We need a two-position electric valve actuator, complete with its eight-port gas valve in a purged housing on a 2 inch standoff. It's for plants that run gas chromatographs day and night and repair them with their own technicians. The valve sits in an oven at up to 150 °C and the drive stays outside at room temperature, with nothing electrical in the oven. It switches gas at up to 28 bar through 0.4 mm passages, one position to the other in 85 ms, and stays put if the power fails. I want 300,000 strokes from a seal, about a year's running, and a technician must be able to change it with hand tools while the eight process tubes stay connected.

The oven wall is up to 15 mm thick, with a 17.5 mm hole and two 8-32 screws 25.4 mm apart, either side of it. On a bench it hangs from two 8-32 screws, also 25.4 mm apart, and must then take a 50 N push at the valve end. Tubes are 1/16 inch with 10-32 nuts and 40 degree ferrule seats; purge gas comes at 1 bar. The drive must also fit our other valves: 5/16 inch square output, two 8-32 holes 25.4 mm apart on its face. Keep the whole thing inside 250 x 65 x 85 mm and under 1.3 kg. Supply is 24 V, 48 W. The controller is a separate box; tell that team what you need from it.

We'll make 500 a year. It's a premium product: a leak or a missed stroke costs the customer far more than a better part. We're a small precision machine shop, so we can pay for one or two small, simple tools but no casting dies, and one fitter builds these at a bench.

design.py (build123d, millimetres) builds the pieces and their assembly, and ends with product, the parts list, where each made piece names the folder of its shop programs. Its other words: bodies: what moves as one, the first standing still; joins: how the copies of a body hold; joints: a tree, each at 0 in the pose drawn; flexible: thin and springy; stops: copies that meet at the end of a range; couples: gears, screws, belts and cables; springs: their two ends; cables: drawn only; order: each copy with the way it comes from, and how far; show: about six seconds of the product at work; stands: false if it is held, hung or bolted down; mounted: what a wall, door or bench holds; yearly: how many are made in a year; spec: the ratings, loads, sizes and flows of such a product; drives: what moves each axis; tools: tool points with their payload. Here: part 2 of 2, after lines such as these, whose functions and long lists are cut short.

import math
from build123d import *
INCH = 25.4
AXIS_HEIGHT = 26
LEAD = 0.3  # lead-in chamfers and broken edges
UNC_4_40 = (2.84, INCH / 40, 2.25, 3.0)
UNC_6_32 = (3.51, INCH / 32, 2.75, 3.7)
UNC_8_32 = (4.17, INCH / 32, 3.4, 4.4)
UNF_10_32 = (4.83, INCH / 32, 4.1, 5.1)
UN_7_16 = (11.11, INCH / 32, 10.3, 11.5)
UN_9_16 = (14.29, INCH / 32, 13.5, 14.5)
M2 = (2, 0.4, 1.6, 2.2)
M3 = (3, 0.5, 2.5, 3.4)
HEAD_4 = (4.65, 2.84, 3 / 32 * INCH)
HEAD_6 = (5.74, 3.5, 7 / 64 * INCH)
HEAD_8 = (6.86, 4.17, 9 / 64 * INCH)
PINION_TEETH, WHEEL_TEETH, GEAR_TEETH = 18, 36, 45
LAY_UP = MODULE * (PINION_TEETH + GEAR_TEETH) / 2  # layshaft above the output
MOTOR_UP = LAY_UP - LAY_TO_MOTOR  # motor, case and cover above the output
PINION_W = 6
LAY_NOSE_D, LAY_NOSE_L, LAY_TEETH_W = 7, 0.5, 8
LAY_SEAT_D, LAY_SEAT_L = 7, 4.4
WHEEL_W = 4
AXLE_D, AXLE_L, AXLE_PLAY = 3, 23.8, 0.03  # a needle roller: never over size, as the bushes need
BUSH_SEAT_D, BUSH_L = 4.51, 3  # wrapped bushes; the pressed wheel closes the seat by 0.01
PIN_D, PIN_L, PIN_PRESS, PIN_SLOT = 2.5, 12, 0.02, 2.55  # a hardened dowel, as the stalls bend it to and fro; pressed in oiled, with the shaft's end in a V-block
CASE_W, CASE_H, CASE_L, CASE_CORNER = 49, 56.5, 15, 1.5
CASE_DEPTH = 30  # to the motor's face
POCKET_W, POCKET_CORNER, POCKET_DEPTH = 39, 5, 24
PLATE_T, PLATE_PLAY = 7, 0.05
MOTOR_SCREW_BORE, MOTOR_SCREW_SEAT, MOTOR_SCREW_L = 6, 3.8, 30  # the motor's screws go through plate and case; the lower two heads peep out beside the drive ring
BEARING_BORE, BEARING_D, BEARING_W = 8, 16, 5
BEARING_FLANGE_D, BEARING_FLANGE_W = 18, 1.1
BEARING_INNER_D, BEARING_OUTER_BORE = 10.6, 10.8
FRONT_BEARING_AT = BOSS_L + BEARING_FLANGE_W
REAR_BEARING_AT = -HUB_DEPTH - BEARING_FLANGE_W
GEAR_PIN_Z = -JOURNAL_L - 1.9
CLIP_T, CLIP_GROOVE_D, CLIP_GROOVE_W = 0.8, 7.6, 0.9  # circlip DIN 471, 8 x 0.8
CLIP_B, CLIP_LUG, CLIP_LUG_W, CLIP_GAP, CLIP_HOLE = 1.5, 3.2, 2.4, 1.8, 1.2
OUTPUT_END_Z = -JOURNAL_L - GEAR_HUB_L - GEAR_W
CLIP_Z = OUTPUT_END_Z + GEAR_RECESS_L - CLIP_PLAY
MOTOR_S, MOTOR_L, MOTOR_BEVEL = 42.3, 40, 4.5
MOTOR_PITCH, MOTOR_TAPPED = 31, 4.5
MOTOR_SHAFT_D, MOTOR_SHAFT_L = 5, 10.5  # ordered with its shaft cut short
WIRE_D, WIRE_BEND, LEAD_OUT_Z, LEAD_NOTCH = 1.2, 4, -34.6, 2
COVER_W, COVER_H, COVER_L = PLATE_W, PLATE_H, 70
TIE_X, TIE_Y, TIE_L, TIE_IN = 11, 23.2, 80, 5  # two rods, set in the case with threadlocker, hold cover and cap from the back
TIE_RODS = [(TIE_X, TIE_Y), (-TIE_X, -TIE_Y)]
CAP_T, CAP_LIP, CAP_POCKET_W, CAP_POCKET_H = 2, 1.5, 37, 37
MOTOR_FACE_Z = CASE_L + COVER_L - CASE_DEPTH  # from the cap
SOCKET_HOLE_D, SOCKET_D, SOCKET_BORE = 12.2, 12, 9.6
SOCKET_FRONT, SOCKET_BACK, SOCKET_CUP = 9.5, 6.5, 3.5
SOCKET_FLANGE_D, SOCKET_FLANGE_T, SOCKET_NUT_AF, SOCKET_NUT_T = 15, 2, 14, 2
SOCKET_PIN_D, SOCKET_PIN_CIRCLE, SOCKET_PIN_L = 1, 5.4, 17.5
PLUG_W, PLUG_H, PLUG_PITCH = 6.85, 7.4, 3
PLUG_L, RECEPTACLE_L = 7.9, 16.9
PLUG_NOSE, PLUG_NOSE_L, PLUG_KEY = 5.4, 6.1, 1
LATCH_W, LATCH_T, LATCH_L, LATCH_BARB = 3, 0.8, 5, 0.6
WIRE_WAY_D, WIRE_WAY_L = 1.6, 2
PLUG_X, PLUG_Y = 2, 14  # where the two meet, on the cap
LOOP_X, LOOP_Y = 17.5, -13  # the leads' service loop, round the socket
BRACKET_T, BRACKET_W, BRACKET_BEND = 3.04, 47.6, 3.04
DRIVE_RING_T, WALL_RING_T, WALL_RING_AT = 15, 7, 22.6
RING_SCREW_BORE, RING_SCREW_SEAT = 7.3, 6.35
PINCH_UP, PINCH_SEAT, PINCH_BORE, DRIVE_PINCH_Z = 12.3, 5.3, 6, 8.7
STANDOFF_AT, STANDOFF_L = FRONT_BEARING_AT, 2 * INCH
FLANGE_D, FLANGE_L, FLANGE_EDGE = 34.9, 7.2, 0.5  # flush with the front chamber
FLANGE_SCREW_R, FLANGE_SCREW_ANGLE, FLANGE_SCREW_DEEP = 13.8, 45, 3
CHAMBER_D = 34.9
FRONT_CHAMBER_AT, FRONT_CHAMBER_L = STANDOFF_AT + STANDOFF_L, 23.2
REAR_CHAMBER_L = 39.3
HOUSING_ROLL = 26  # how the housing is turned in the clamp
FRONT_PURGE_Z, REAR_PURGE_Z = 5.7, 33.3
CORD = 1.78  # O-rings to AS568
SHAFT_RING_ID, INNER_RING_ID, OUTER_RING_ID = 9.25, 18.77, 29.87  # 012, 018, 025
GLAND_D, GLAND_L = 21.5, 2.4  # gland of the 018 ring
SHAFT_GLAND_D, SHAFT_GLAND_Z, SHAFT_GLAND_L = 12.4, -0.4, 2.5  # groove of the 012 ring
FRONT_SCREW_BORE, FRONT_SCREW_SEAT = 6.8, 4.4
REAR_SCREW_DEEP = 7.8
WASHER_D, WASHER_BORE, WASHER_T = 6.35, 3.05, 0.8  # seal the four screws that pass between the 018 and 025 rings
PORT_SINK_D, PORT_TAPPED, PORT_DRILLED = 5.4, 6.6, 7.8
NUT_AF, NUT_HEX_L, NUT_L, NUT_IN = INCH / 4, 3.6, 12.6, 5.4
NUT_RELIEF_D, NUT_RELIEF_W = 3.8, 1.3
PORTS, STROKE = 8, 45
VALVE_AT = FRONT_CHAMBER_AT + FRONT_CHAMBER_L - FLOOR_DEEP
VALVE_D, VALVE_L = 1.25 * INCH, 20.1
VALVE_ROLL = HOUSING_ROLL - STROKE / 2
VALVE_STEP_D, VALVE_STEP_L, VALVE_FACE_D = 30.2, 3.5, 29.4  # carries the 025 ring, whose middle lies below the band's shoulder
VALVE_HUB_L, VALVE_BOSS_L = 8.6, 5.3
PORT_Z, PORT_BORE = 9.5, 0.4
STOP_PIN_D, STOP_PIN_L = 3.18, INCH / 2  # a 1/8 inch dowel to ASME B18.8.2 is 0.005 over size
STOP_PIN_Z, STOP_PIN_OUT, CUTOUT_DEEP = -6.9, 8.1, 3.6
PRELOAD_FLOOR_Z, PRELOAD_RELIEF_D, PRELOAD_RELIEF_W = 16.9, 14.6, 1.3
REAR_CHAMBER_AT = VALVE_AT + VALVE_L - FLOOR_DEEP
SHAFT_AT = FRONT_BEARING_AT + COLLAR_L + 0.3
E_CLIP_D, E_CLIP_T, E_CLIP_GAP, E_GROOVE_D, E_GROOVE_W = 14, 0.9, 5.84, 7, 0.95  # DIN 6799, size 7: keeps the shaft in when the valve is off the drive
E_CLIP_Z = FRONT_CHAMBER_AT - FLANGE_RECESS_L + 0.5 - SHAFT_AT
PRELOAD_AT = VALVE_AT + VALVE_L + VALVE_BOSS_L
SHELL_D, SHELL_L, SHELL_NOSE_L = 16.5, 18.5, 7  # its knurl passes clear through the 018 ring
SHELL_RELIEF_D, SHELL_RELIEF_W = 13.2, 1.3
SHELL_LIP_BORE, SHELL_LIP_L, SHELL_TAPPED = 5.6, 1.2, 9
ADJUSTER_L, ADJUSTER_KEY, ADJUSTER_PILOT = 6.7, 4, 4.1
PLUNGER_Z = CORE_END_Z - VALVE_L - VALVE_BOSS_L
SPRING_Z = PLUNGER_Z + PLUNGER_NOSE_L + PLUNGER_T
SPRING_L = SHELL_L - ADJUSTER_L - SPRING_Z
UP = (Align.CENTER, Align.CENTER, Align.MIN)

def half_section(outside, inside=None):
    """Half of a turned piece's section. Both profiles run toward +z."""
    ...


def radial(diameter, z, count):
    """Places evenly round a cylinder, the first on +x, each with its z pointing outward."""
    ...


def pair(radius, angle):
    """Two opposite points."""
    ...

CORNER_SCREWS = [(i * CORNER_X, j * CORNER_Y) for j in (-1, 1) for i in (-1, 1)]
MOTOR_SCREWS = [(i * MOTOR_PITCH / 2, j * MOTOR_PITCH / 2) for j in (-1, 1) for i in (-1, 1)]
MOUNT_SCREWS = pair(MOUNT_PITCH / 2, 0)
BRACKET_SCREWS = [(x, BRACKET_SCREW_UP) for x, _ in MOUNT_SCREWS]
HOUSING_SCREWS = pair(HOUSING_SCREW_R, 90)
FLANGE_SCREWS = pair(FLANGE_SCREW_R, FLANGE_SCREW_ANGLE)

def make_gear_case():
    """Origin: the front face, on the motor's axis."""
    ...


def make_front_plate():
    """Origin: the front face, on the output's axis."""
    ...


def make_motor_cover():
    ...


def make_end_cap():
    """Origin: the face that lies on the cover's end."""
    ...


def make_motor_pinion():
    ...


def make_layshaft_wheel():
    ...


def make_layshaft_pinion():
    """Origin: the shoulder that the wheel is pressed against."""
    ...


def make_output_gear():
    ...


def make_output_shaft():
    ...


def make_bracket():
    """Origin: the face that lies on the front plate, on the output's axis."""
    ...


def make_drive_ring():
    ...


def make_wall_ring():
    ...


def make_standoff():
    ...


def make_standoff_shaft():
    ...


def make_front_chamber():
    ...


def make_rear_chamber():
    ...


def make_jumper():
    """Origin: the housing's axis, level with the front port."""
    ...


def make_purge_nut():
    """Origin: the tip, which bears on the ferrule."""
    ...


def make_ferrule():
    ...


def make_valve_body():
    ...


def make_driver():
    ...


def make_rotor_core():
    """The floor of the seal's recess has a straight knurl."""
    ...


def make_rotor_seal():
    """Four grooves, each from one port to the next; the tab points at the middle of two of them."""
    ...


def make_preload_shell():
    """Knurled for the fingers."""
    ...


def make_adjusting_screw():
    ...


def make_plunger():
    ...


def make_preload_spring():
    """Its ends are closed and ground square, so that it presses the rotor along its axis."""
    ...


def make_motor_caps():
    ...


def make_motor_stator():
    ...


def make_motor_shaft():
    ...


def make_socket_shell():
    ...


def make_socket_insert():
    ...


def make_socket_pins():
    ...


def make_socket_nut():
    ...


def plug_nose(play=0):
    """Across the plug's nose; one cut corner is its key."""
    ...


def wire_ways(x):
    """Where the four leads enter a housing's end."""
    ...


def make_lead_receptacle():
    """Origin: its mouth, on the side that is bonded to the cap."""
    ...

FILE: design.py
def make_lead_plug():
    """Origin: as the receptacle's."""
    hook, under, root = -LATCH_L / 2 - 0.05, PLUG_H + LATCH_BARB + 0.05, PLUG_L - LATCH_W
    with BuildPart() as plug:
        Box(PLUG_L, PLUG_W, PLUG_H, align=(Align.MIN, Align.CENTER, Align.MIN))
        extrude(plug_nose(), amount=PLUG_NOSE_L, dir=(-1, 0, 0))
        with BuildSketch(Plane.XZ):  # latch
            Polygon((PLUG_L, PLUG_H), (PLUG_L, under + LATCH_T), (-LATCH_L, under + LATCH_T), (-LATCH_L, under), (hook, under - LATCH_BARB), (hook, under),
                    (root, under), (root, PLUG_H), align=None)
        extrude(amount=LATCH_W / 2, both=True)
        with Locations(*[Location(way, (0, 90, 0)) for way in wire_ways(PLUG_L)]):
            Hole(WIRE_WAY_D / 2, WIRE_WAY_L)
    return plug.part


def make_bearing_outer():
    with BuildPart() as ring:
        revolve(half_section([(BEARING_FLANGE_D, 0), (BEARING_FLANGE_D, BEARING_FLANGE_W), (BEARING_D, BEARING_FLANGE_W), (BEARING_D, BEARING_W, 0.2)],
                             [(BEARING_OUTER_BORE, 0), (BEARING_OUTER_BORE, BEARING_W)]), axis=Axis.Z)
    return ring.part


def make_bearing_inner():
    with BuildPart() as ring:
        revolve(half_section([(BEARING_INNER_D, 0), (BEARING_INNER_D, BEARING_W)], [(BEARING_BORE, 0, 0.2), (BEARING_BORE, BEARING_W, 0.2)]), axis=Axis.Z)
    return ring.part


def make_bush():
    d, bore = BUSH_SEAT_D + PIN_PRESS, AXLE_D + AXLE_PLAY
    with BuildPart() as bush:
        revolve(half_section([(d, 0, 0.2), (d, BUSH_L, 0.2)], [(bore, 0, 0.15), (bore, BUSH_L, 0.15)]), axis=Axis.Z)
        Box(0.15, d, BUSH_L, align=(Align.CENTER, Align.MAX, Align.MIN), mode=Mode.SUBTRACT)  # the joint
    return bush.part


def make_circlip():
    inner, across = CLIP_GROOVE_D / 2, (CLIP_GAP + CLIP_LUG_W) / 2
    with BuildPart() as ring:
        with BuildSketch() as flat:
            with Locations((0, 0.2 * CLIP_B)):
                Circle(inner + 0.8 * CLIP_B)
            with Locations((-across, -0.6 * inner), (across, -0.6 * inner)):
                Rectangle(CLIP_LUG_W, inner + CLIP_LUG, align=(Align.CENTER, Align.MAX))
            Circle(inner + CLIP_LUG, mode=Mode.INTERSECT)
            Circle(inner, mode=Mode.SUBTRACT)
            Rectangle(CLIP_GAP, inner + 2 * CLIP_LUG, align=(Align.CENTER, Align.MAX), mode=Mode.SUBTRACT)
            fillet(flat.vertices(), 0.15 * CLIP_B)
            down = math.sqrt((inner + CLIP_LUG - CLIP_HOLE) ** 2 - across**2)
            with Locations((-across, -down), (across, -down)):
                Circle(CLIP_HOLE / 2, mode=Mode.SUBTRACT)
        extrude(amount=CLIP_T)
    return ring.part


def make_e_clip():
    """Three lugs lie in the groove; the mouth is at -y."""
    relief = (E_CLIP_D + 2 * E_GROOVE_D) / 6
    with BuildPart() as clip:
        with BuildSketch():
            Circle(E_CLIP_D / 2)
            Circle(E_GROOVE_D / 2, mode=Mode.SUBTRACT)
            for side in (-1, 1):
                with BuildSketch(mode=Mode.SUBTRACT):
                    Polygon((0, 0), (side * E_CLIP_D, -E_CLIP_D / 6), (side * E_CLIP_D / 3, E_CLIP_D), align=None)
                    Circle(relief, mode=Mode.INTERSECT)
            Rectangle(E_CLIP_GAP, E_CLIP_D, align=(Align.CENTER, Align.MAX), mode=Mode.SUBTRACT)
        extrude(amount=E_CLIP_T)
    return clip.part


def make_dowel(d, length):
    with BuildPart() as pin:
        revolve(half_section([(d, 0, d / 10), (d, length, d / 10)]), axis=Axis.Z)
    return pin.part


def make_o_ring(bore):
    with BuildPart() as ring:
        Torus((bore + CORD) / 2, CORD / 2)
    return ring.part


def make_washer():
    with BuildPart() as washer:
        Cylinder(WASHER_D / 2, WASHER_T, align=UP)
        Hole(WASHER_BORE / 2)
    return washer.part


def make_cap_screw(thread, head, length):
    d, (head_d, head_h, key) = thread[0], head
    with BuildPart() as screw:
        revolve(half_section([(d, -length, 0.12 * d), (d, 0), (head_d, 0), (head_d, head_h, 0.1 * d)]), axis=Axis.Z)
        with BuildSketch(Plane.XY.offset(head_h)):
            RegularPolygon(key / 2, 6, major_radius=False)
        extrude(amount=-0.55 * head_h, mode=Mode.SUBTRACT)
    return screw.part


def make_plate_screw():
    """ISO 7046, M2 x 12."""
    cross = 2.1
    with BuildPart() as screw:
        revolve(half_section([(M2[0], -12, 0.2), (M2[0], -1.2), (3.8, -0.3), (3.8, 0)]), axis=Axis.Z)
        with BuildSketch():
            Rectangle(cross, cross / 4)
            Rectangle(cross / 4, cross)
        extrude(amount=-0.4 * cross, mode=Mode.SUBTRACT)
    return screw.part


def make_tie_rod():
    with BuildPart() as rod:
        revolve(half_section([(M3[0], -TIE_L, 0.35), (M3[0], 0)]), axis=Axis.Z)
    return rod.part


def make_tie_nut():
    """ISO 4032, M3."""
    with BuildPart() as nut:
        revolve(half_section([(5.5, 0), (6.4, 0.35), (6.4, 2.05), (5.5, 2.4)], [(M3[0], 0), (M3[0], 2.4)]), axis=Axis.Z)
        with BuildSketch():
            RegularPolygon(5.5 / 2, 6, major_radius=False)
        extrude(amount=2.4, mode=Mode.INTERSECT)
    return nut.part


# Placing

def at(station, up=0, roll=0):
    """A piece's place on the axis, or above it, turned anticlockwise by roll as seen from the free end."""
    return Location((0, -station, AXIS_HEIGHT + up), (90, 0, 0)) * Rot(0, 0, roll)


def spot(place, x=0, y=0, z=0):
    return [round(v, 3) for v in (place * Pos(x, y, z)).position]


def meshing(roll, teeth, other_teeth, toward):
    """The roll that puts a gear in mesh with one of that roll; toward is the direction from that one to it."""
    return toward + 180 + 180 / other_teeth - (roll - toward) * teeth / other_teeth


FLIP = Rot(180, 0, 0)
ACROSS = Rot(0, 90, 0)
OUTPUT_ROLL = VALVE_ROLL - STROKE / 2  # the pin lies on the load stop
LAY_ROLL = meshing(OUTPUT_ROLL, GEAR_TEETH, PINION_TEETH, 90)
MOTOR_ROLL = meshing(LAY_ROLL, WHEEL_TEETH, PINION_TEETH, 270)
LAY_AT = -POCKET_DEPTH + 0.1 + LAY_SEAT_L

CASE = at(0, MOTOR_UP)
MOTOR = at(-CASE_DEPTH, MOTOR_UP)
CAP = at(-CASE_L - COVER_L, MOTOR_UP)
SOCKET = CAP * FLIP
PLUG = CAP * Pos(PLUG_X, PLUG_Y)
OUTPUT = at(FRONT_BEARING_AT, roll=OUTPUT_ROLL)
BEARINGS = [at(FRONT_BEARING_AT) * FLIP, at(REAR_BEARING_AT)]
STANDOFF = at(STANDOFF_AT, roll=HOUSING_ROLL)
SHAFT = at(SHAFT_AT, roll=OUTPUT_ROLL)
FRONT = at(FRONT_CHAMBER_AT, roll=HOUSING_ROLL)
REAR = at(REAR_CHAMBER_AT, roll=HOUSING_ROLL)
VALVE = at(VALVE_AT, roll=VALVE_ROLL)
ROTOR = at(VALVE_AT, roll=OUTPUT_ROLL)
PRELOAD = at(PRELOAD_AT)
PURGE_PORTS = [FRONT * p for p in radial(CHAMBER_D, FRONT_PURGE_Z, 2)] + [REAR * p for p in radial(CHAMBER_D, REAR_PURGE_Z, 2)]
FITTINGS = [port * Pos(0, 0, -NUT_IN) for port in PURGE_PORTS[:3]]
FRONT_SEATS = [FRONT * Pos(x, y, FRONT_SCREW_SEAT) * FLIP for x, y in HOUSING_SCREWS]
REAR_SEATS = [REAR * Pos(x, y, REAR_CHAMBER_L - REAR_SCREW_DEEP) for x, y in HOUSING_SCREWS]

if __name__ == "__main__":
    outer_ring, inner_ring = make_bearing_outer(), make_bearing_inner()
    plate_screw, tie_rod, tie_nut, washer = make_plate_screw(), make_tie_rod(), make_tie_nut(), make_washer()
    motor_screw = make_cap_screw(M3, (5.5, 3, 2.5), MOTOR_SCREW_L)
    ring_screw, bracket_screw = make_cap_screw(UNC_8_32, HEAD_8, INCH / 2), make_cap_screw(UNC_8_32, HEAD_8, 3 / 8 * INCH)
    flange_screw, front_screw, rear_screw = (make_cap_screw(UNC_4_40, HEAD_4, eighths / 8 * INCH) for eighths in (3, 7, 11))
    inner_seal, outer_seal = make_o_ring(INNER_RING_ID), make_o_ring(OUTER_RING_ID)
    nut, ferrule, bush = make_purge_nut(), make_ferrule(), make_bush()
    assembly = Compound(children=[
        CASE * make_gear_case(),  # Gear case-1
        at(0) * make_front_plate(),  # Front plate-1
        *[CASE * Pos(x, y) * plate_screw for x, y in CORNER_SCREWS],  # Plate screw
        MOTOR * make_motor_caps(),  # Motor end caps-1
        MOTOR * make_motor_stator(),  # Motor stator-1
        MOTOR * Rot(0, 0, MOTOR_ROLL) * make_motor_shaft(),  # Motor shaft-1
        *[CASE * Pos(x, y, -MOTOR_SCREW_SEAT) * motor_screw for x, y in MOTOR_SCREWS],  # Motor screw
        at(-CASE_L, MOTOR_UP) * make_motor_cover(),  # Motor cover-1
        CAP * make_end_cap(),  # End cap-1
        *[CASE * Pos(x, y, TIE_IN - CASE_L) * tie_rod for x, y in TIE_RODS],  # Tie rod
        *[CAP * Pos(x, y, -CAP_T) * FLIP * tie_nut for x, y in TIE_RODS],  # Tie nut
        SOCKET * make_socket_shell(),  # Socket shell-1
        SOCKET * make_socket_insert(),  # Socket insert-1
        SOCKET * make_socket_pins(),  # Socket pins-1
        SOCKET * make_socket_nut(),  # Socket nut-1
        PLUG * make_lead_receptacle(),  # Lead receptacle-1
        PLUG * make_lead_plug(),  # Lead plug-1
        at(MOTOR_SHAFT_L - CASE_DEPTH - PINION_W, MOTOR_UP, MOTOR_ROLL) * make_motor_pinion(),  # Motor pinion-1
        at(-CASE_DEPTH, LAY_UP) * make_dowel(AXLE_D, AXLE_L),  # Axle-1
        at(LAY_AT, LAY_UP, LAY_ROLL) * make_layshaft_pinion(),  # Layshaft pinion-1
        at(LAY_AT - WHEEL_W, LAY_UP, LAY_ROLL) * make_layshaft_wheel(),  # Layshaft wheel-1
        *[at(LAY_AT + z, LAY_UP) * bush for z in (LEAD - LAY_SEAT_L, LAY_TEETH_W + LAY_NOSE_L - LEAD - BUSH_L)],  # Layshaft bush
        *[place * outer_ring for place in BEARINGS],  # Bearing outer ring
        *[place * inner_ring for place in BEARINGS],  # Bearing inner ring
        OUTPUT * make_output_shaft(),  # Output shaft-1
        OUTPUT * Pos(-PIN_L / 2, 0, GEAR_PIN_Z) * ACROSS * make_dowel(PIN_D, PIN_L),  # Gear pin-1
        OUTPUT * Pos(0, 0, OUTPUT_END_Z) * make_output_gear(),  # Output gear-1
        OUTPUT * Pos(0, 0, CLIP_Z - CLIP_T) * make_circlip(),  # Circlip-1
        at(0) * make_bracket(),  # Bracket-1
        *[at(BRACKET_T) * Pos(x, y) * bracket_screw for x, y in BRACKET_SCREWS],  # Bracket screw
        at(0) * make_drive_ring(),  # Drive ring-1
        *[at(RING_SCREW_SEAT) * Pos(x, y) * ring_screw for x, y in MOUNT_SCREWS],  # Ring screw
        at(DRIVE_PINCH_Z) * Pos(PINCH_SEAT, PINCH_UP) * ACROSS * make_cap_screw(UNC_6_32, HEAD_6, 5 / 8 * INCH),  # Drive pinch screw-1
        at(WALL_RING_AT) * make_wall_ring(),  # Wall ring-1
        at(WALL_RING_AT + WALL_RING_T / 2) * Pos(PINCH_SEAT, PINCH_UP) * ACROSS * make_cap_screw(UNC_6_32, HEAD_6, INCH / 2),  # Wall pinch screw-1
        STANDOFF * make_standoff(),  # Standoff-1
        SHAFT * make_standoff_shaft(),  # Standoff shaft-1
        SHAFT * Pos(0, 0, E_CLIP_Z) * make_e_clip(),  # Shaft clip-1
        *[FRONT * Pos(x, y, FLANGE_SCREW_DEEP - FLANGE_L) * FLIP * flange_screw for x, y in FLANGE_SCREWS],  # Flange screw
        FRONT * make_front_chamber(),  # Front chamber-1
        *[seat * Pos(0, 0, WASHER_T) * front_screw for seat in FRONT_SEATS],  # Front housing screw
        FRONT * Pos(0, 0, SHAFT_GLAND_Z + SHAFT_GLAND_L / 2) * make_o_ring(SHAFT_RING_ID),  # Shaft O-ring-1
        *[VALVE * Pos(0, 0, z) * inner_seal for z in (CORD / 2 - GLAND_L, VALVE_L + GLAND_L - CORD / 2)],  # Inner O-ring
        *[VALVE * Pos(0, 0, z) * outer_seal for z in (VALVE_STEP_L - CORD / 2, VALVE_L - VALVE_STEP_L + CORD / 2)],  # Outer O-ring
        VALVE * make_valve_body(),  # Valve body-1
        ROTOR * make_driver(),  # Driver-1
        ROTOR * Pos(STOP_PIN_OUT - STOP_PIN_L, 0, STOP_PIN_Z) * ACROSS * make_dowel(STOP_PIN_D, STOP_PIN_L),  # Stop pin-1
        ROTOR * make_rotor_core(),  # Rotor core-1
        ROTOR * make_rotor_seal(),  # Rotor seal-1
        PRELOAD * make_preload_shell(),  # Preload shell-1
        PRELOAD * Pos(0, 0, PLUNGER_Z) * make_plunger(),  # Plunger-1
        PRELOAD * Pos(0, 0, SPRING_Z) * make_preload_spring(),  # Preload spring-1
        PRELOAD * Pos(0, 0, SHELL_L - ADJUSTER_L) * make_adjusting_screw(),  # Adjusting screw-1
        REAR * make_rear_chamber(),  # Rear chamber-1
        *[seat * washer for seat in FRONT_SEATS + REAR_SEATS],  # Washer
        *[seat * Pos(0, 0, WASHER_T) * rear_screw for seat in REAR_SEATS],  # Rear housing screw
        FRONT * Pos(0, 0, FRONT_PURGE_Z) * make_jumper(),  # Jumper-1
        *[place * FLIP * ferrule for place in FITTINGS],  # Ferrule
        *[place * nut for place in FITTINGS],  # Purge nut
    ])


def made(folder, material, finish, **more):
    return {"folder": folder, "material": material, "finish": finish, **more}


def threaded(male, size, start, end):
    return {"male": male, "d": size[0], "pitch": round(size[1], 3), "from": list(start), "to": list(end)}


def inch_screw(name, size, length, material, finish):
    return {"bought": f"socket head cap screw {name}", "material": material, "finish": finish, "threads": [threaded(True, size, (0, 0, 0), (0, 0, -length))]}


def purge_threads(z):
    return [threaded(False, UNF_10_32, spot(p), spot(p, z=-PORT_TAPPED)) for p in radial(CHAMBER_D, z, 2)]


def copies(name, *numbers):
    return [f"{name}-{n}" for n in numbers or (1,)]


def put(names, way, travel):
    return {"put": copies(names) if isinstance(names, str) and names[0] != "@" else [names] if isinstance(names, str) else names, "from": way, "travel": travel}

def lead(corners, finish):
    """A wire along these corners, in the cap's coordinates, bent round each of them."""
    points = [(CAP * Pos(corner)).position for corner in corners]
    ways = [(b - a).normalized() for a, b in zip(points, points[1:])]
    stations = [(points[0], ways[0])]
    for point, before, after in zip(points[1:], ways, ways[1:]):
        reach = WIRE_BEND * math.tan(math.radians(before.get_angle(after) / 2))
        stations += [(point - before * reach, before), (point + after * reach, after)]
    stations.append((points[-1], ways[-1]))
    apart = [station for k, station in enumerate(stations) if k == 0 or (station[0] - stations[k - 1][0]).length > 1]
    return {"d": WIRE_D, "finish": finish, "through": [["frame", *([round(v, 3) for v in vector] for vector in station)] for station in apart]}


def motor_lead(k, finish):
    """From under the motor's rear cap, in a loop of 100 mm round the socket, to the plug: the cap stands 60 off while that is pushed in."""
    aside, out_y, out_z = (k - 1.5) * 1.1 * WIRE_D, LEAD_NOTCH - MOTOR_S / 2, MOTOR_FACE_Z + LEAD_OUT_Z
    near, far, low = out_z - 2 * WIRE_BEND, out_z - 4 * WIRE_BEND, LOOP_Y - aside
    x, y, z = wire_ways(PLUG_L - WIRE_WAY_L)[k]
    return lead([(-aside, out_y, out_z), (-aside, out_y - WIRE_BEND, out_z), (-aside, out_y - WIRE_BEND, near), (-aside, low, near), (-LOOP_X, low, near), (-LOOP_X, low, far),
                 (LOOP_X + aside, low, far), (LOOP_X + aside, PLUG_Y + y, z), (PLUG_X + x, PLUG_Y + y, z)], finish)


def socket_lead(k, finish):
    """From the receptacle to a solder cup of the socket."""
    cup_x, cup_y = [(i * SOCKET_PIN_CIRCLE / math.sqrt(8), j * SOCKET_PIN_CIRCLE / math.sqrt(8)) for i, j in ((1, 1), (-1, 1), (-1, -1), (1, -1))][k]
    x, y, z = wire_ways(WIRE_WAY_L - RECEPTACLE_L)[k]
    side, lane, cups = -LOOP_X - (2 * WIRE_D if y > 0 else 0), (1.5 - k) * PLUG_PITCH, SOCKET_BACK + SOCKET_CUP
    return lead([(PLUG_X + x, PLUG_Y + y, z), (side, PLUG_Y + y, z), (side, lane, z), (side, lane, cups + WIRE_BEND), (cup_x, cup_y, cups + WIRE_BEND), (cup_x, cup_y, cups)], finish)


ALLOY, STAINLESS, GEAR_STEEL = "aluminium 6061-T6", "stainless steel 303", "case-hardening steel 16MnCr5"
BLACK_RING, BLACK_CASE, SATIN = "black anodised", "black paint", "satin anodised aluminium"
SEAL_GRADE = "PAEK/PTFE compound: PEEK filled with 20 percent PTFE, no glass"
STEPPER = "NEMA stepper motor 17, 42 x 40, D shaft 5 x 10.5, 0.42 N m, 1.7 A"
CONNECTOR = "GX aviation connector, 12 mm panel socket, 4 pins, 125 V, 5 A"
BALL_BEARING = "flanged ball bearing F688ZZ, 8 x 16 x 5"
FORE, AFT, ABOVE, RIGHT = [0, -1, 0], [0, 1, 0], [0, 0, 1], [1, 0, 0]
JUMPER_SIDE = [*pair(1, HOUSING_ROLL)[0][:1], 0, pair(1, HOUSING_ROLL)[0][1]]
INLET_SIDE = [-v for v in JUMPER_SIDE]
PIN_SIDE = [pair(1, OUTPUT_ROLL)[0][0], 0, pair(1, OUTPUT_ROLL)[0][1]]
CLIP_SIDE = [-PIN_SIDE[2], 0, PIN_SIDE[0]]
PORT_MOUTHS = [spot(VALVE * p, z=-1) for p in radial(VALVE_D, PORT_Z, PORTS)]

product = {
    "name": "Two-position electric valve actuator with purged eight-port valve",
    "yearly": 500,
    "pieces": {
        "Gear case": made("gear_case", ALLOY, BLACK_CASE, threads=[threaded(False, M3, (x, y, -PLATE_T), (x, y, -CASE_L)) for x, y in TIE_RODS]),
        "Front plate": made("front_plate", ALLOY, "aluminium"),
        "Motor cover": made("motor_cover", "aluminium 6063-T6", BLACK_CASE),
        "End cap": made("end_cap", ALLOY, BLACK_CASE),
        "Motor pinion": made("motor_pinion", GEAR_STEEL, "steel"),
        "Layshaft wheel": made("layshaft_wheel", GEAR_STEEL, "steel"),
        "Layshaft pinion": made("layshaft_pinion", GEAR_STEEL, "steel"),
        "Output gear": made("output_gear", GEAR_STEEL, "steel"),
        "Output shaft": made("output_shaft", "alloy steel 42CrMo4", "steel"),
        "Bracket": made("bracket", "aluminium 5052-H32", SATIN),
        "Drive ring": made("drive_ring", ALLOY, BLACK_RING),
        "Wall ring": made("wall_ring", ALLOY, BLACK_RING),
        "Standoff": made("standoff", STAINLESS, "polished stainless steel"),
        "Standoff shaft": made("standoff_shaft", "stainless steel 420", "stainless steel"),
        "Front chamber": made("front_chamber", ALLOY, SATIN, threads=purge_threads(FRONT_PURGE_Z)),
        "Rear chamber": made("rear_chamber", ALLOY, SATIN, threads=purge_threads(REAR_PURGE_Z)),
        "Valve body": made("valve_body", "stainless steel 316", "stainless steel", threads=[threaded(False, UN_9_16, (0, 0, VALVE_L + VALVE_BOSS_L), (0, 0, PRELOAD_FLOOR_Z + PRELOAD_RELIEF_W))]),
        "Driver": made("driver", "stainless steel 420", "stainless steel"),
        "Rotor core": made("rotor_core", "stainless steel 420", "stainless steel"),
        "Rotor seal": made("rotor_seal", "PPS-GF40", "dark grey plastic", grade=SEAL_GRADE),
        "Preload shell": made("preload_shell", STAINLESS, "stainless steel", threads=[threaded(True, UN_9_16, (0, 0, -SHELL_RELIEF_W), (0, 0, -SHELL_NOSE_L)),
                                                                                      threaded(False, UN_7_16, (0, 0, SHELL_L), (0, 0, SHELL_L - SHELL_TAPPED))]),
        "Adjusting screw": made("adjusting_screw", STAINLESS, "stainless steel", threads=[threaded(True, UN_7_16, (0, 0, ADJUSTER_L), (0, 0, 0))]),
        "Plunger": made("plunger", "stainless steel 420", "stainless steel"),
        "Preload spring": made("preload_spring", "stainless steel 304", "stainless steel"),
        "Jumper": made("jumper", "stainless steel 316", "stainless steel"),
        "Purge nut": made("purge_nut", STAINLESS, "polished stainless steel", threads=[threaded(True, UNF_10_32, (0, 0, NUT_L - NUT_HEX_L - NUT_RELIEF_W), (0, 0, 0))]),
        "Ferrule": made("ferrule", "stainless steel 316", "stainless steel"),
        "Motor end caps": {"bought": STEPPER, "material": "die-cast aluminium", "finish": "aluminium", "grams": 53.2,
                           "threads": [threaded(False, M3, (x, y, 0), (x, y, -MOTOR_TAPPED)) for x, y in MOTOR_SCREWS]},
        "Motor stator": {"bought": STEPPER, "material": "laminated steel", "finish": "black paint", "grams": 222.6},
        "Motor shaft": {"bought": STEPPER, "material": STAINLESS, "finish": "ground steel", "grams": 2.7},
        "Socket shell": {"bought": CONNECTOR, "material": "zinc alloy, nickel plated", "finish": "nickel", "grams": 5.2, "threads": [threaded(True, (SOCKET_D, 1), (0, 0, 0), (0, 0, SOCKET_FRONT))]},
        "Socket insert": {"bought": CONNECTOR, "material": "phenolic", "finish": "black plastic", "grams": 0.6},
        "Socket pins": {"bought": CONNECTOR, "material": "brass, silver plated", "finish": "brass", "grams": 0.4},
        "Socket nut": {"bought": CONNECTOR, "material": "brass, nickel plated", "finish": "nickel", "grams": 1.0,
                       "threads": [threaded(False, (SOCKET_D, 1), (0, 0, CAP_T), (0, 0, CAP_T + SOCKET_NUT_T))]},
        "Lead receptacle": {"bought": "wire-to-wire connector Micro-Fit 3.0, receptacle with 4 pins, keyed, 250 V, 5 A", "material": "PA6", "finish": "black plastic", "grams": 1.1},
        "Lead plug": {"bought": "wire-to-wire connector Micro-Fit 3.0, latching plug with 4 contacts, keyed, 250 V, 5 A", "material": "PA6", "finish": "black plastic", "grams": 0.9},
        "Bearing outer ring": {"bought": BALL_BEARING, "material": "bearing steel 100Cr6", "finish": "steel", "grams": 3.2},
        "Bearing inner ring": {"bought": BALL_BEARING, "material": "bearing steel 100Cr6", "finish": "steel", "grams": 1.2},
        "Axle": {"bought": "needle roller 3 x 23.8, DIN 5402", "material": "bearing steel 100Cr6, hardened to 60 HRC", "finish": "ground steel", "grams": 1.3},
        "Layshaft bush": {"bought": "wrapped composite bush 3 x 4.5 x 3", "material": "mild steel strip with sintered bronze and PTFE lining", "finish": "tin-plated steel", "grams": 0.2},
        "Gear pin": {"bought": f"hardened dowel pin {PIN_D} m6 x {PIN_L}, steel, ISO 8734", "material": "hardened steel, 60 HRC", "finish": "ground steel", "grams": 0.46},
        "Stop pin": {"bought": "hardened dowel pin 1/8 x 1/2 inch, stainless, ASME B18.8.2", "material": "hardened stainless steel 420, 52 HRC", "finish": "ground steel", "grams": 0.77},
        "Circlip": {"bought": "shaft circlip DIN 471 8 x 0.8, groove 7.6 x 0.9", "material": "spring steel", "finish": "blackened spring steel", "grams": 0.235, "flexible": True},
        "Shaft clip": {"bought": "E-clip DIN 6799 7, stainless", "material": "stainless spring steel 301", "finish": "stainless steel", "flexible": True},
        "Motor screw": {"bought": f"socket head cap screw ISO 4762 M3x{MOTOR_SCREW_L}, with locking patch", "material": "alloy steel", "finish": "blackened steel",
                        "threads": [threaded(True, M3, (0, 0, 18 - MOTOR_SCREW_L), (0, 0, -MOTOR_SCREW_L))]},
        "Tie rod": {"bought": f"ROD M3x{TIE_L}"},
        "Tie nut": {"bought": "ISO4032 M3"},
        "Plate screw": {"bought": "countersunk cross-recess screw ISO 7046 M2x12, with locking patch", "material": "stainless steel 304", "finish": "stainless steel", "threads": [threaded(True, M2, (0, 0, -1.2), (0, 0, -12))]},
        "Bracket screw": inch_screw("8-32 x 3/8", UNC_8_32, 3 / 8 * INCH, "alloy steel", "blackened steel"),
        "Ring screw": inch_screw("8-32 x 1/2", UNC_8_32, INCH / 2, "alloy steel", "blackened steel"),
        "Drive pinch screw": inch_screw("6-32 x 5/8", UNC_6_32, 5 / 8 * INCH, "alloy steel", "blackened steel"),
        "Wall pinch screw": inch_screw("6-32 x 1/2", UNC_6_32, INCH / 2, "alloy steel", "blackened steel"),
        "Flange screw": inch_screw("4-40 x 3/8", UNC_4_40, 3 / 8 * INCH, "stainless steel 304", "stainless steel"),
        "Front housing screw": inch_screw("4-40 x 7/8", UNC_4_40, 7 / 8 * INCH, "stainless steel 304", "stainless steel"),
        "Rear housing screw": inch_screw("4-40 x 1 3/8", UNC_4_40, 11 / 8 * INCH, "stainless steel 304", "stainless steel"),
        "Washer": {"bought": "soft copper sealing washer no. 4, 3.05 x 6.35 x 0.8", "material": "copper", "finish": "copper"},
        "Shaft O-ring": {"bought": f"ORING {SHAFT_RING_ID}x{CORD}", "material": "rubber FKM", "finish": "black rubber"},
        "Inner O-ring": {"bought": f"ORING {INNER_RING_ID}x{CORD}", "material": "rubber FKM", "finish": "black rubber"},
        "Outer O-ring": {"bought": f"ORING {OUTER_RING_ID}x{CORD}", "material": "rubber FKM", "finish": "black rubber"},
    },
    "bodies": {
        "frame": ["Gear case-1"],
        "output": ["Output shaft-1", "Gear pin-1", "Output gear-1", "Circlip-1", *copies("Bearing inner ring", 1, 2), "Standoff shaft-1", "Shaft clip-1", "Driver-1", "Stop pin-1", "Rotor core-1", "Rotor seal-1"],
        "layshaft": ["Layshaft pinion-1", "Layshaft wheel-1", *copies("Layshaft bush", 1, 2)],
        "motor rotor": ["Motor shaft-1", "Motor pinion-1"],
    },
    "joins": [
        ["Axle-1", "Gear case-1", "press"], ["Motor pinion-1", "Motor shaft-1", "glue"], ["Layshaft wheel-1", "Layshaft pinion-1", "press"],
        *[[ring, "Front plate-1", "press"] for ring in copies("Bearing outer ring", 1, 2)],
        *[[liner, "Layshaft pinion-1", "press"] for liner in copies("Layshaft bush", 1, 2)],
        ["Gear pin-1", "Output shaft-1", "press"], ["Stop pin-1", "Driver-1", "press"], ["Rotor seal-1", "Rotor core-1", "overmould"],
        ["Drive ring-1", "Standoff-1", "clamp"], ["Wall ring-1", "Standoff-1", "clamp"],
        ["Ferrule-1", "Jumper-1", "crimp"], ["Ferrule-3", "Jumper-1", "crimp"],  # swaged onto the tube by their nuts
        ["Socket insert-1", "Socket shell-1", "press"], ["Socket pins-1", "Socket insert-1", "press"],  # one unit as bought
        ["Lead receptacle-1", "End cap-1", "glue"], ["Lead plug-1", "Lead receptacle-1", "snap"],
    ],
    "joints": [
        {"name": "valve", "type": "hinge", "on": "frame", "moves": "output", "at": spot(at(0)), "axis": FORE, "range": [0, STROKE]},
        {"name": "layshaft", "type": "hinge", "on": "frame", "moves": "layshaft", "at": spot(at(LAY_AT, LAY_UP)), "axis": FORE},
        {"name": "motor", "type": "hinge", "on": "frame", "moves": "motor rotor", "at": spot(MOTOR), "axis": FORE},
    ],
    "stops": [{"joint": "valve", "at": end, "between": ["Stop pin-1", "Valve body-1"]} for end in (0, STROKE)],
    "couples": [
        {"follows": "layshaft", "drive": "valve", "ratio": -GEAR_TEETH / PINION_TEETH, "between": ["Layshaft pinion-1", "Output gear-1"]},
        {"follows": "motor", "drive": "layshaft", "ratio": -WHEEL_TEETH / PINION_TEETH, "between": ["Motor pinion-1", "Layshaft wheel-1"]},
    ],
    # 0.42 N m holding x 5 x 0.92 at stall, half of that running; 45 degrees, 125 full steps, in 85 ms.
    # A stroke asks 0.45 to 0.55 N m: the cone 0.3 to 0.4 at a friction of 0.15 to 0.2, shaft seal and plunger 0.09, acceleration 0.06.
    "drives": [{"joint": "valve", "by": ["Motor stator-1", "Motor shaft-1"], "rated": 0.96, "peak": 1.9, "speed": 530, "brake": False}],
    # The rotor is what does the work: it carries nothing
    "tools": [{"on": "Rotor seal-1", "at": spot(VALVE, z=PORT_Z), "payload_kg": 0}],
    "springs": [{"copy": "Preload spring-1", "from": ["frame", spot(PRELOAD, z=SPRING_Z)], "to": ["frame", spot(PRELOAD, z=SPRING_Z + SPRING_L)]}],
    # Supply: one rail, 24 V DC at 2 A, from the mains adapter to the control module, a box of its own, with the fuse, that is left out.
    # Motor: two chopper bridges in the module, 1.7 A a phase, through the keyed socket, the plug under the cap (both 5 A a pin) and four AWG 24 leads:
    # black and green are phase A, red and blue phase B. The module senses the stall at each stop in these leads and cuts the power.
    # The drive has no brake, encoder, switch, fan or stop button.
    "cables": [wire(k, f"{colour} plastic") for wire in (motor_lead, socket_lead) for k, colour in enumerate(("black", "green", "red", "blue"))],
    "order": [
        {"put": ["Gear case-1"]},
        put("Axle", FORE, 32),
        {"group": "layshaft", "steps": [{"put": ["Layshaft pinion-1"]}, put("Layshaft wheel", AFT, 8), put(["Layshaft bush-1"], AFT, 5), put(["Layshaft bush-2"], FORE, 5)]},
        put("@layshaft", FORE, 28),
        {"group": "output", "steps": [
            {"put": ["Front plate-1"]},
            put(["Bearing outer ring-1", "Bearing inner ring-1"], FORE, 8),
            put(["Bearing outer ring-2", "Bearing inner ring-2"], AFT, 8),
            put("Output shaft", FORE, 25),
            put("Gear pin", PIN_SIDE, 35),
            put("Output gear", AFT, 10),
            put("Circlip", AFT, 5)]},
        put("@output", FORE, 22),
        put(copies("Plate screw", 1, 2, 3, 4), FORE, 15),
        {"group": "motor", "steps": [{"put": ["Motor end caps-1", "Motor stator-1", "Motor shaft-1"]}, put("Motor pinion", FORE, 10)]},
        put("@motor", AFT, 15),
        put(copies("Motor screw", 1, 2, 3, 4), FORE, 40),
        put(copies("Tie rod", 1, 2), AFT, 65),
        put("Motor cover", AFT, 80),
        {"group": "cap", "steps": [
            {"put": ["End cap-1"]},
            put(["Socket shell-1", "Socket insert-1", "Socket pins-1"], FORE, 15),  # comes from the bench with its four leads and their receptacle
            put("Socket nut", AFT, 10),  # with threadlocker, so that the socket doesn't turn with the cable's plug
            put("Lead receptacle", FORE, 10),
            put("Lead plug", RIGHT, 6.5)]},
        put("@cap", AFT, 60),
        put(copies("Tie nut", 1, 2), AFT, 8),
        put("Drive ring", FORE, 15),
        put(copies("Ring screw", 1, 2), FORE, 25),
        put("Bracket", ABOVE, 35),
        put(copies("Bracket screw", 1, 2), FORE, 20),
        {"group": "driver", "steps": [{"put": ["Driver-1"]}, put("Stop pin", PIN_SIDE, 15)]},
        {"group": "rotor", "steps": [{"put": ["Rotor core-1"]}, put("Rotor seal", AFT, 12)]},  # moulded on: the rotor comes from the shop as one, its grooves cut in line with its tab
        {"group": "preload", "steps": [{"put": ["Preload shell-1"]}, put("Plunger", FORE, 28), put("Preload spring", FORE, 25), put("Adjusting screw", FORE, 10)]},
        {"group": "front chamber", "steps": [{"put": ["Front chamber-1"]}, put("Shaft O-ring", AFT, 6), put(["Inner O-ring-1", "Outer O-ring-1"], FORE, 8)]},
        {"group": "rear chamber", "steps": [{"put": ["Rear chamber-1"]}, put(["Inner O-ring-2", "Outer O-ring-2"], AFT, 8)]},
        {"group": "shaft", "steps": [{"put": ["Standoff shaft-1"]}, put("Shaft clip", CLIP_SIDE, 12)]},
        {"group": "valve", "steps": [
            {"put": ["Valve body-1"]},
            put("@driver", AFT, 15),
            put("@rotor", FORE, 25),
            put("@preload", FORE, 12),
            put("@front chamber", AFT, 20),
            put(copies("Washer", 1, 2), AFT, 10),
            put(copies("Front housing screw", 1, 2), AFT, 35),
            put("@shaft", AFT, 20),
            put("Standoff", AFT, 52),
            put(copies("Flange screw", 1, 2), AFT, 60),
            put("@rear chamber", FORE, 30),
            put(copies("Washer", 3, 4), FORE, 12),
            put(copies("Rear housing screw", 1, 2), FORE, 48),
            put(copies("Ferrule", 1, 3), JUMPER_SIDE, 12),
            put(copies("Purge nut", 1, 3), JUMPER_SIDE, 8),
            put("Jumper", JUMPER_SIDE, 22),  # its nuts stand loose until it is home, and are tightened then
            put(["Ferrule-2"], INLET_SIDE, 12),
            put(["Purge nut-2"], INLET_SIDE, 8),
            put("Wall ring", AFT, 32),
            put("Wall pinch screw", RIGHT, 28)]},
        put("@valve", FORE, 20),
        put("Drive pinch screw", RIGHT, 36),
    ],
    "show": [{"move": {"valve": STROKE}, "seconds": 1.5}, {"move": {"valve": 0}, "seconds": 1.5}, {"move": {"valve": STROKE}, "seconds": 1.5}, {"move": {"valve": 0}, "seconds": 1.5}],
    "stands": False,
    "mounted": ["Bracket-1"],
    "spec": {
        "grams": 1100,
        "volts": 24, "watts": 48,
        "mates": [["Wall ring-1", "holes 25.4"], ["Bracket-1", "holes 25.4"]],
        "loads": [{"joint": "valve", "newton_metres": 1.9}, {"in": "Valve body-1", "bar": 28}],
        "work": [{"drive": "motor", "by": "motor", "out": "valve", "travel": STROKE, "newtons": 550, "rated": 210}],
        "flows": [
            {"of": "gas", "bar": 28, "in": PORT_MOUTHS[0], "out": PORT_MOUTHS[-1], "open": {"valve": 0}, "shut": {"valve": STROKE}, "bore": PORT_BORE},
            {"of": "gas", "bar": 28, "in": PORT_MOUTHS[0], "out": PORT_MOUTHS[1], "open": {"valve": STROKE}, "shut": {"valve": 0}, "bore": PORT_BORE},
            {"of": "purge gas", "bar": 1, "in": spot(FITTINGS[1], z=NUT_L - 1), "out": spot(PURGE_PORTS[3], z=-1), "bore": 0.75},
        ],
    },
}
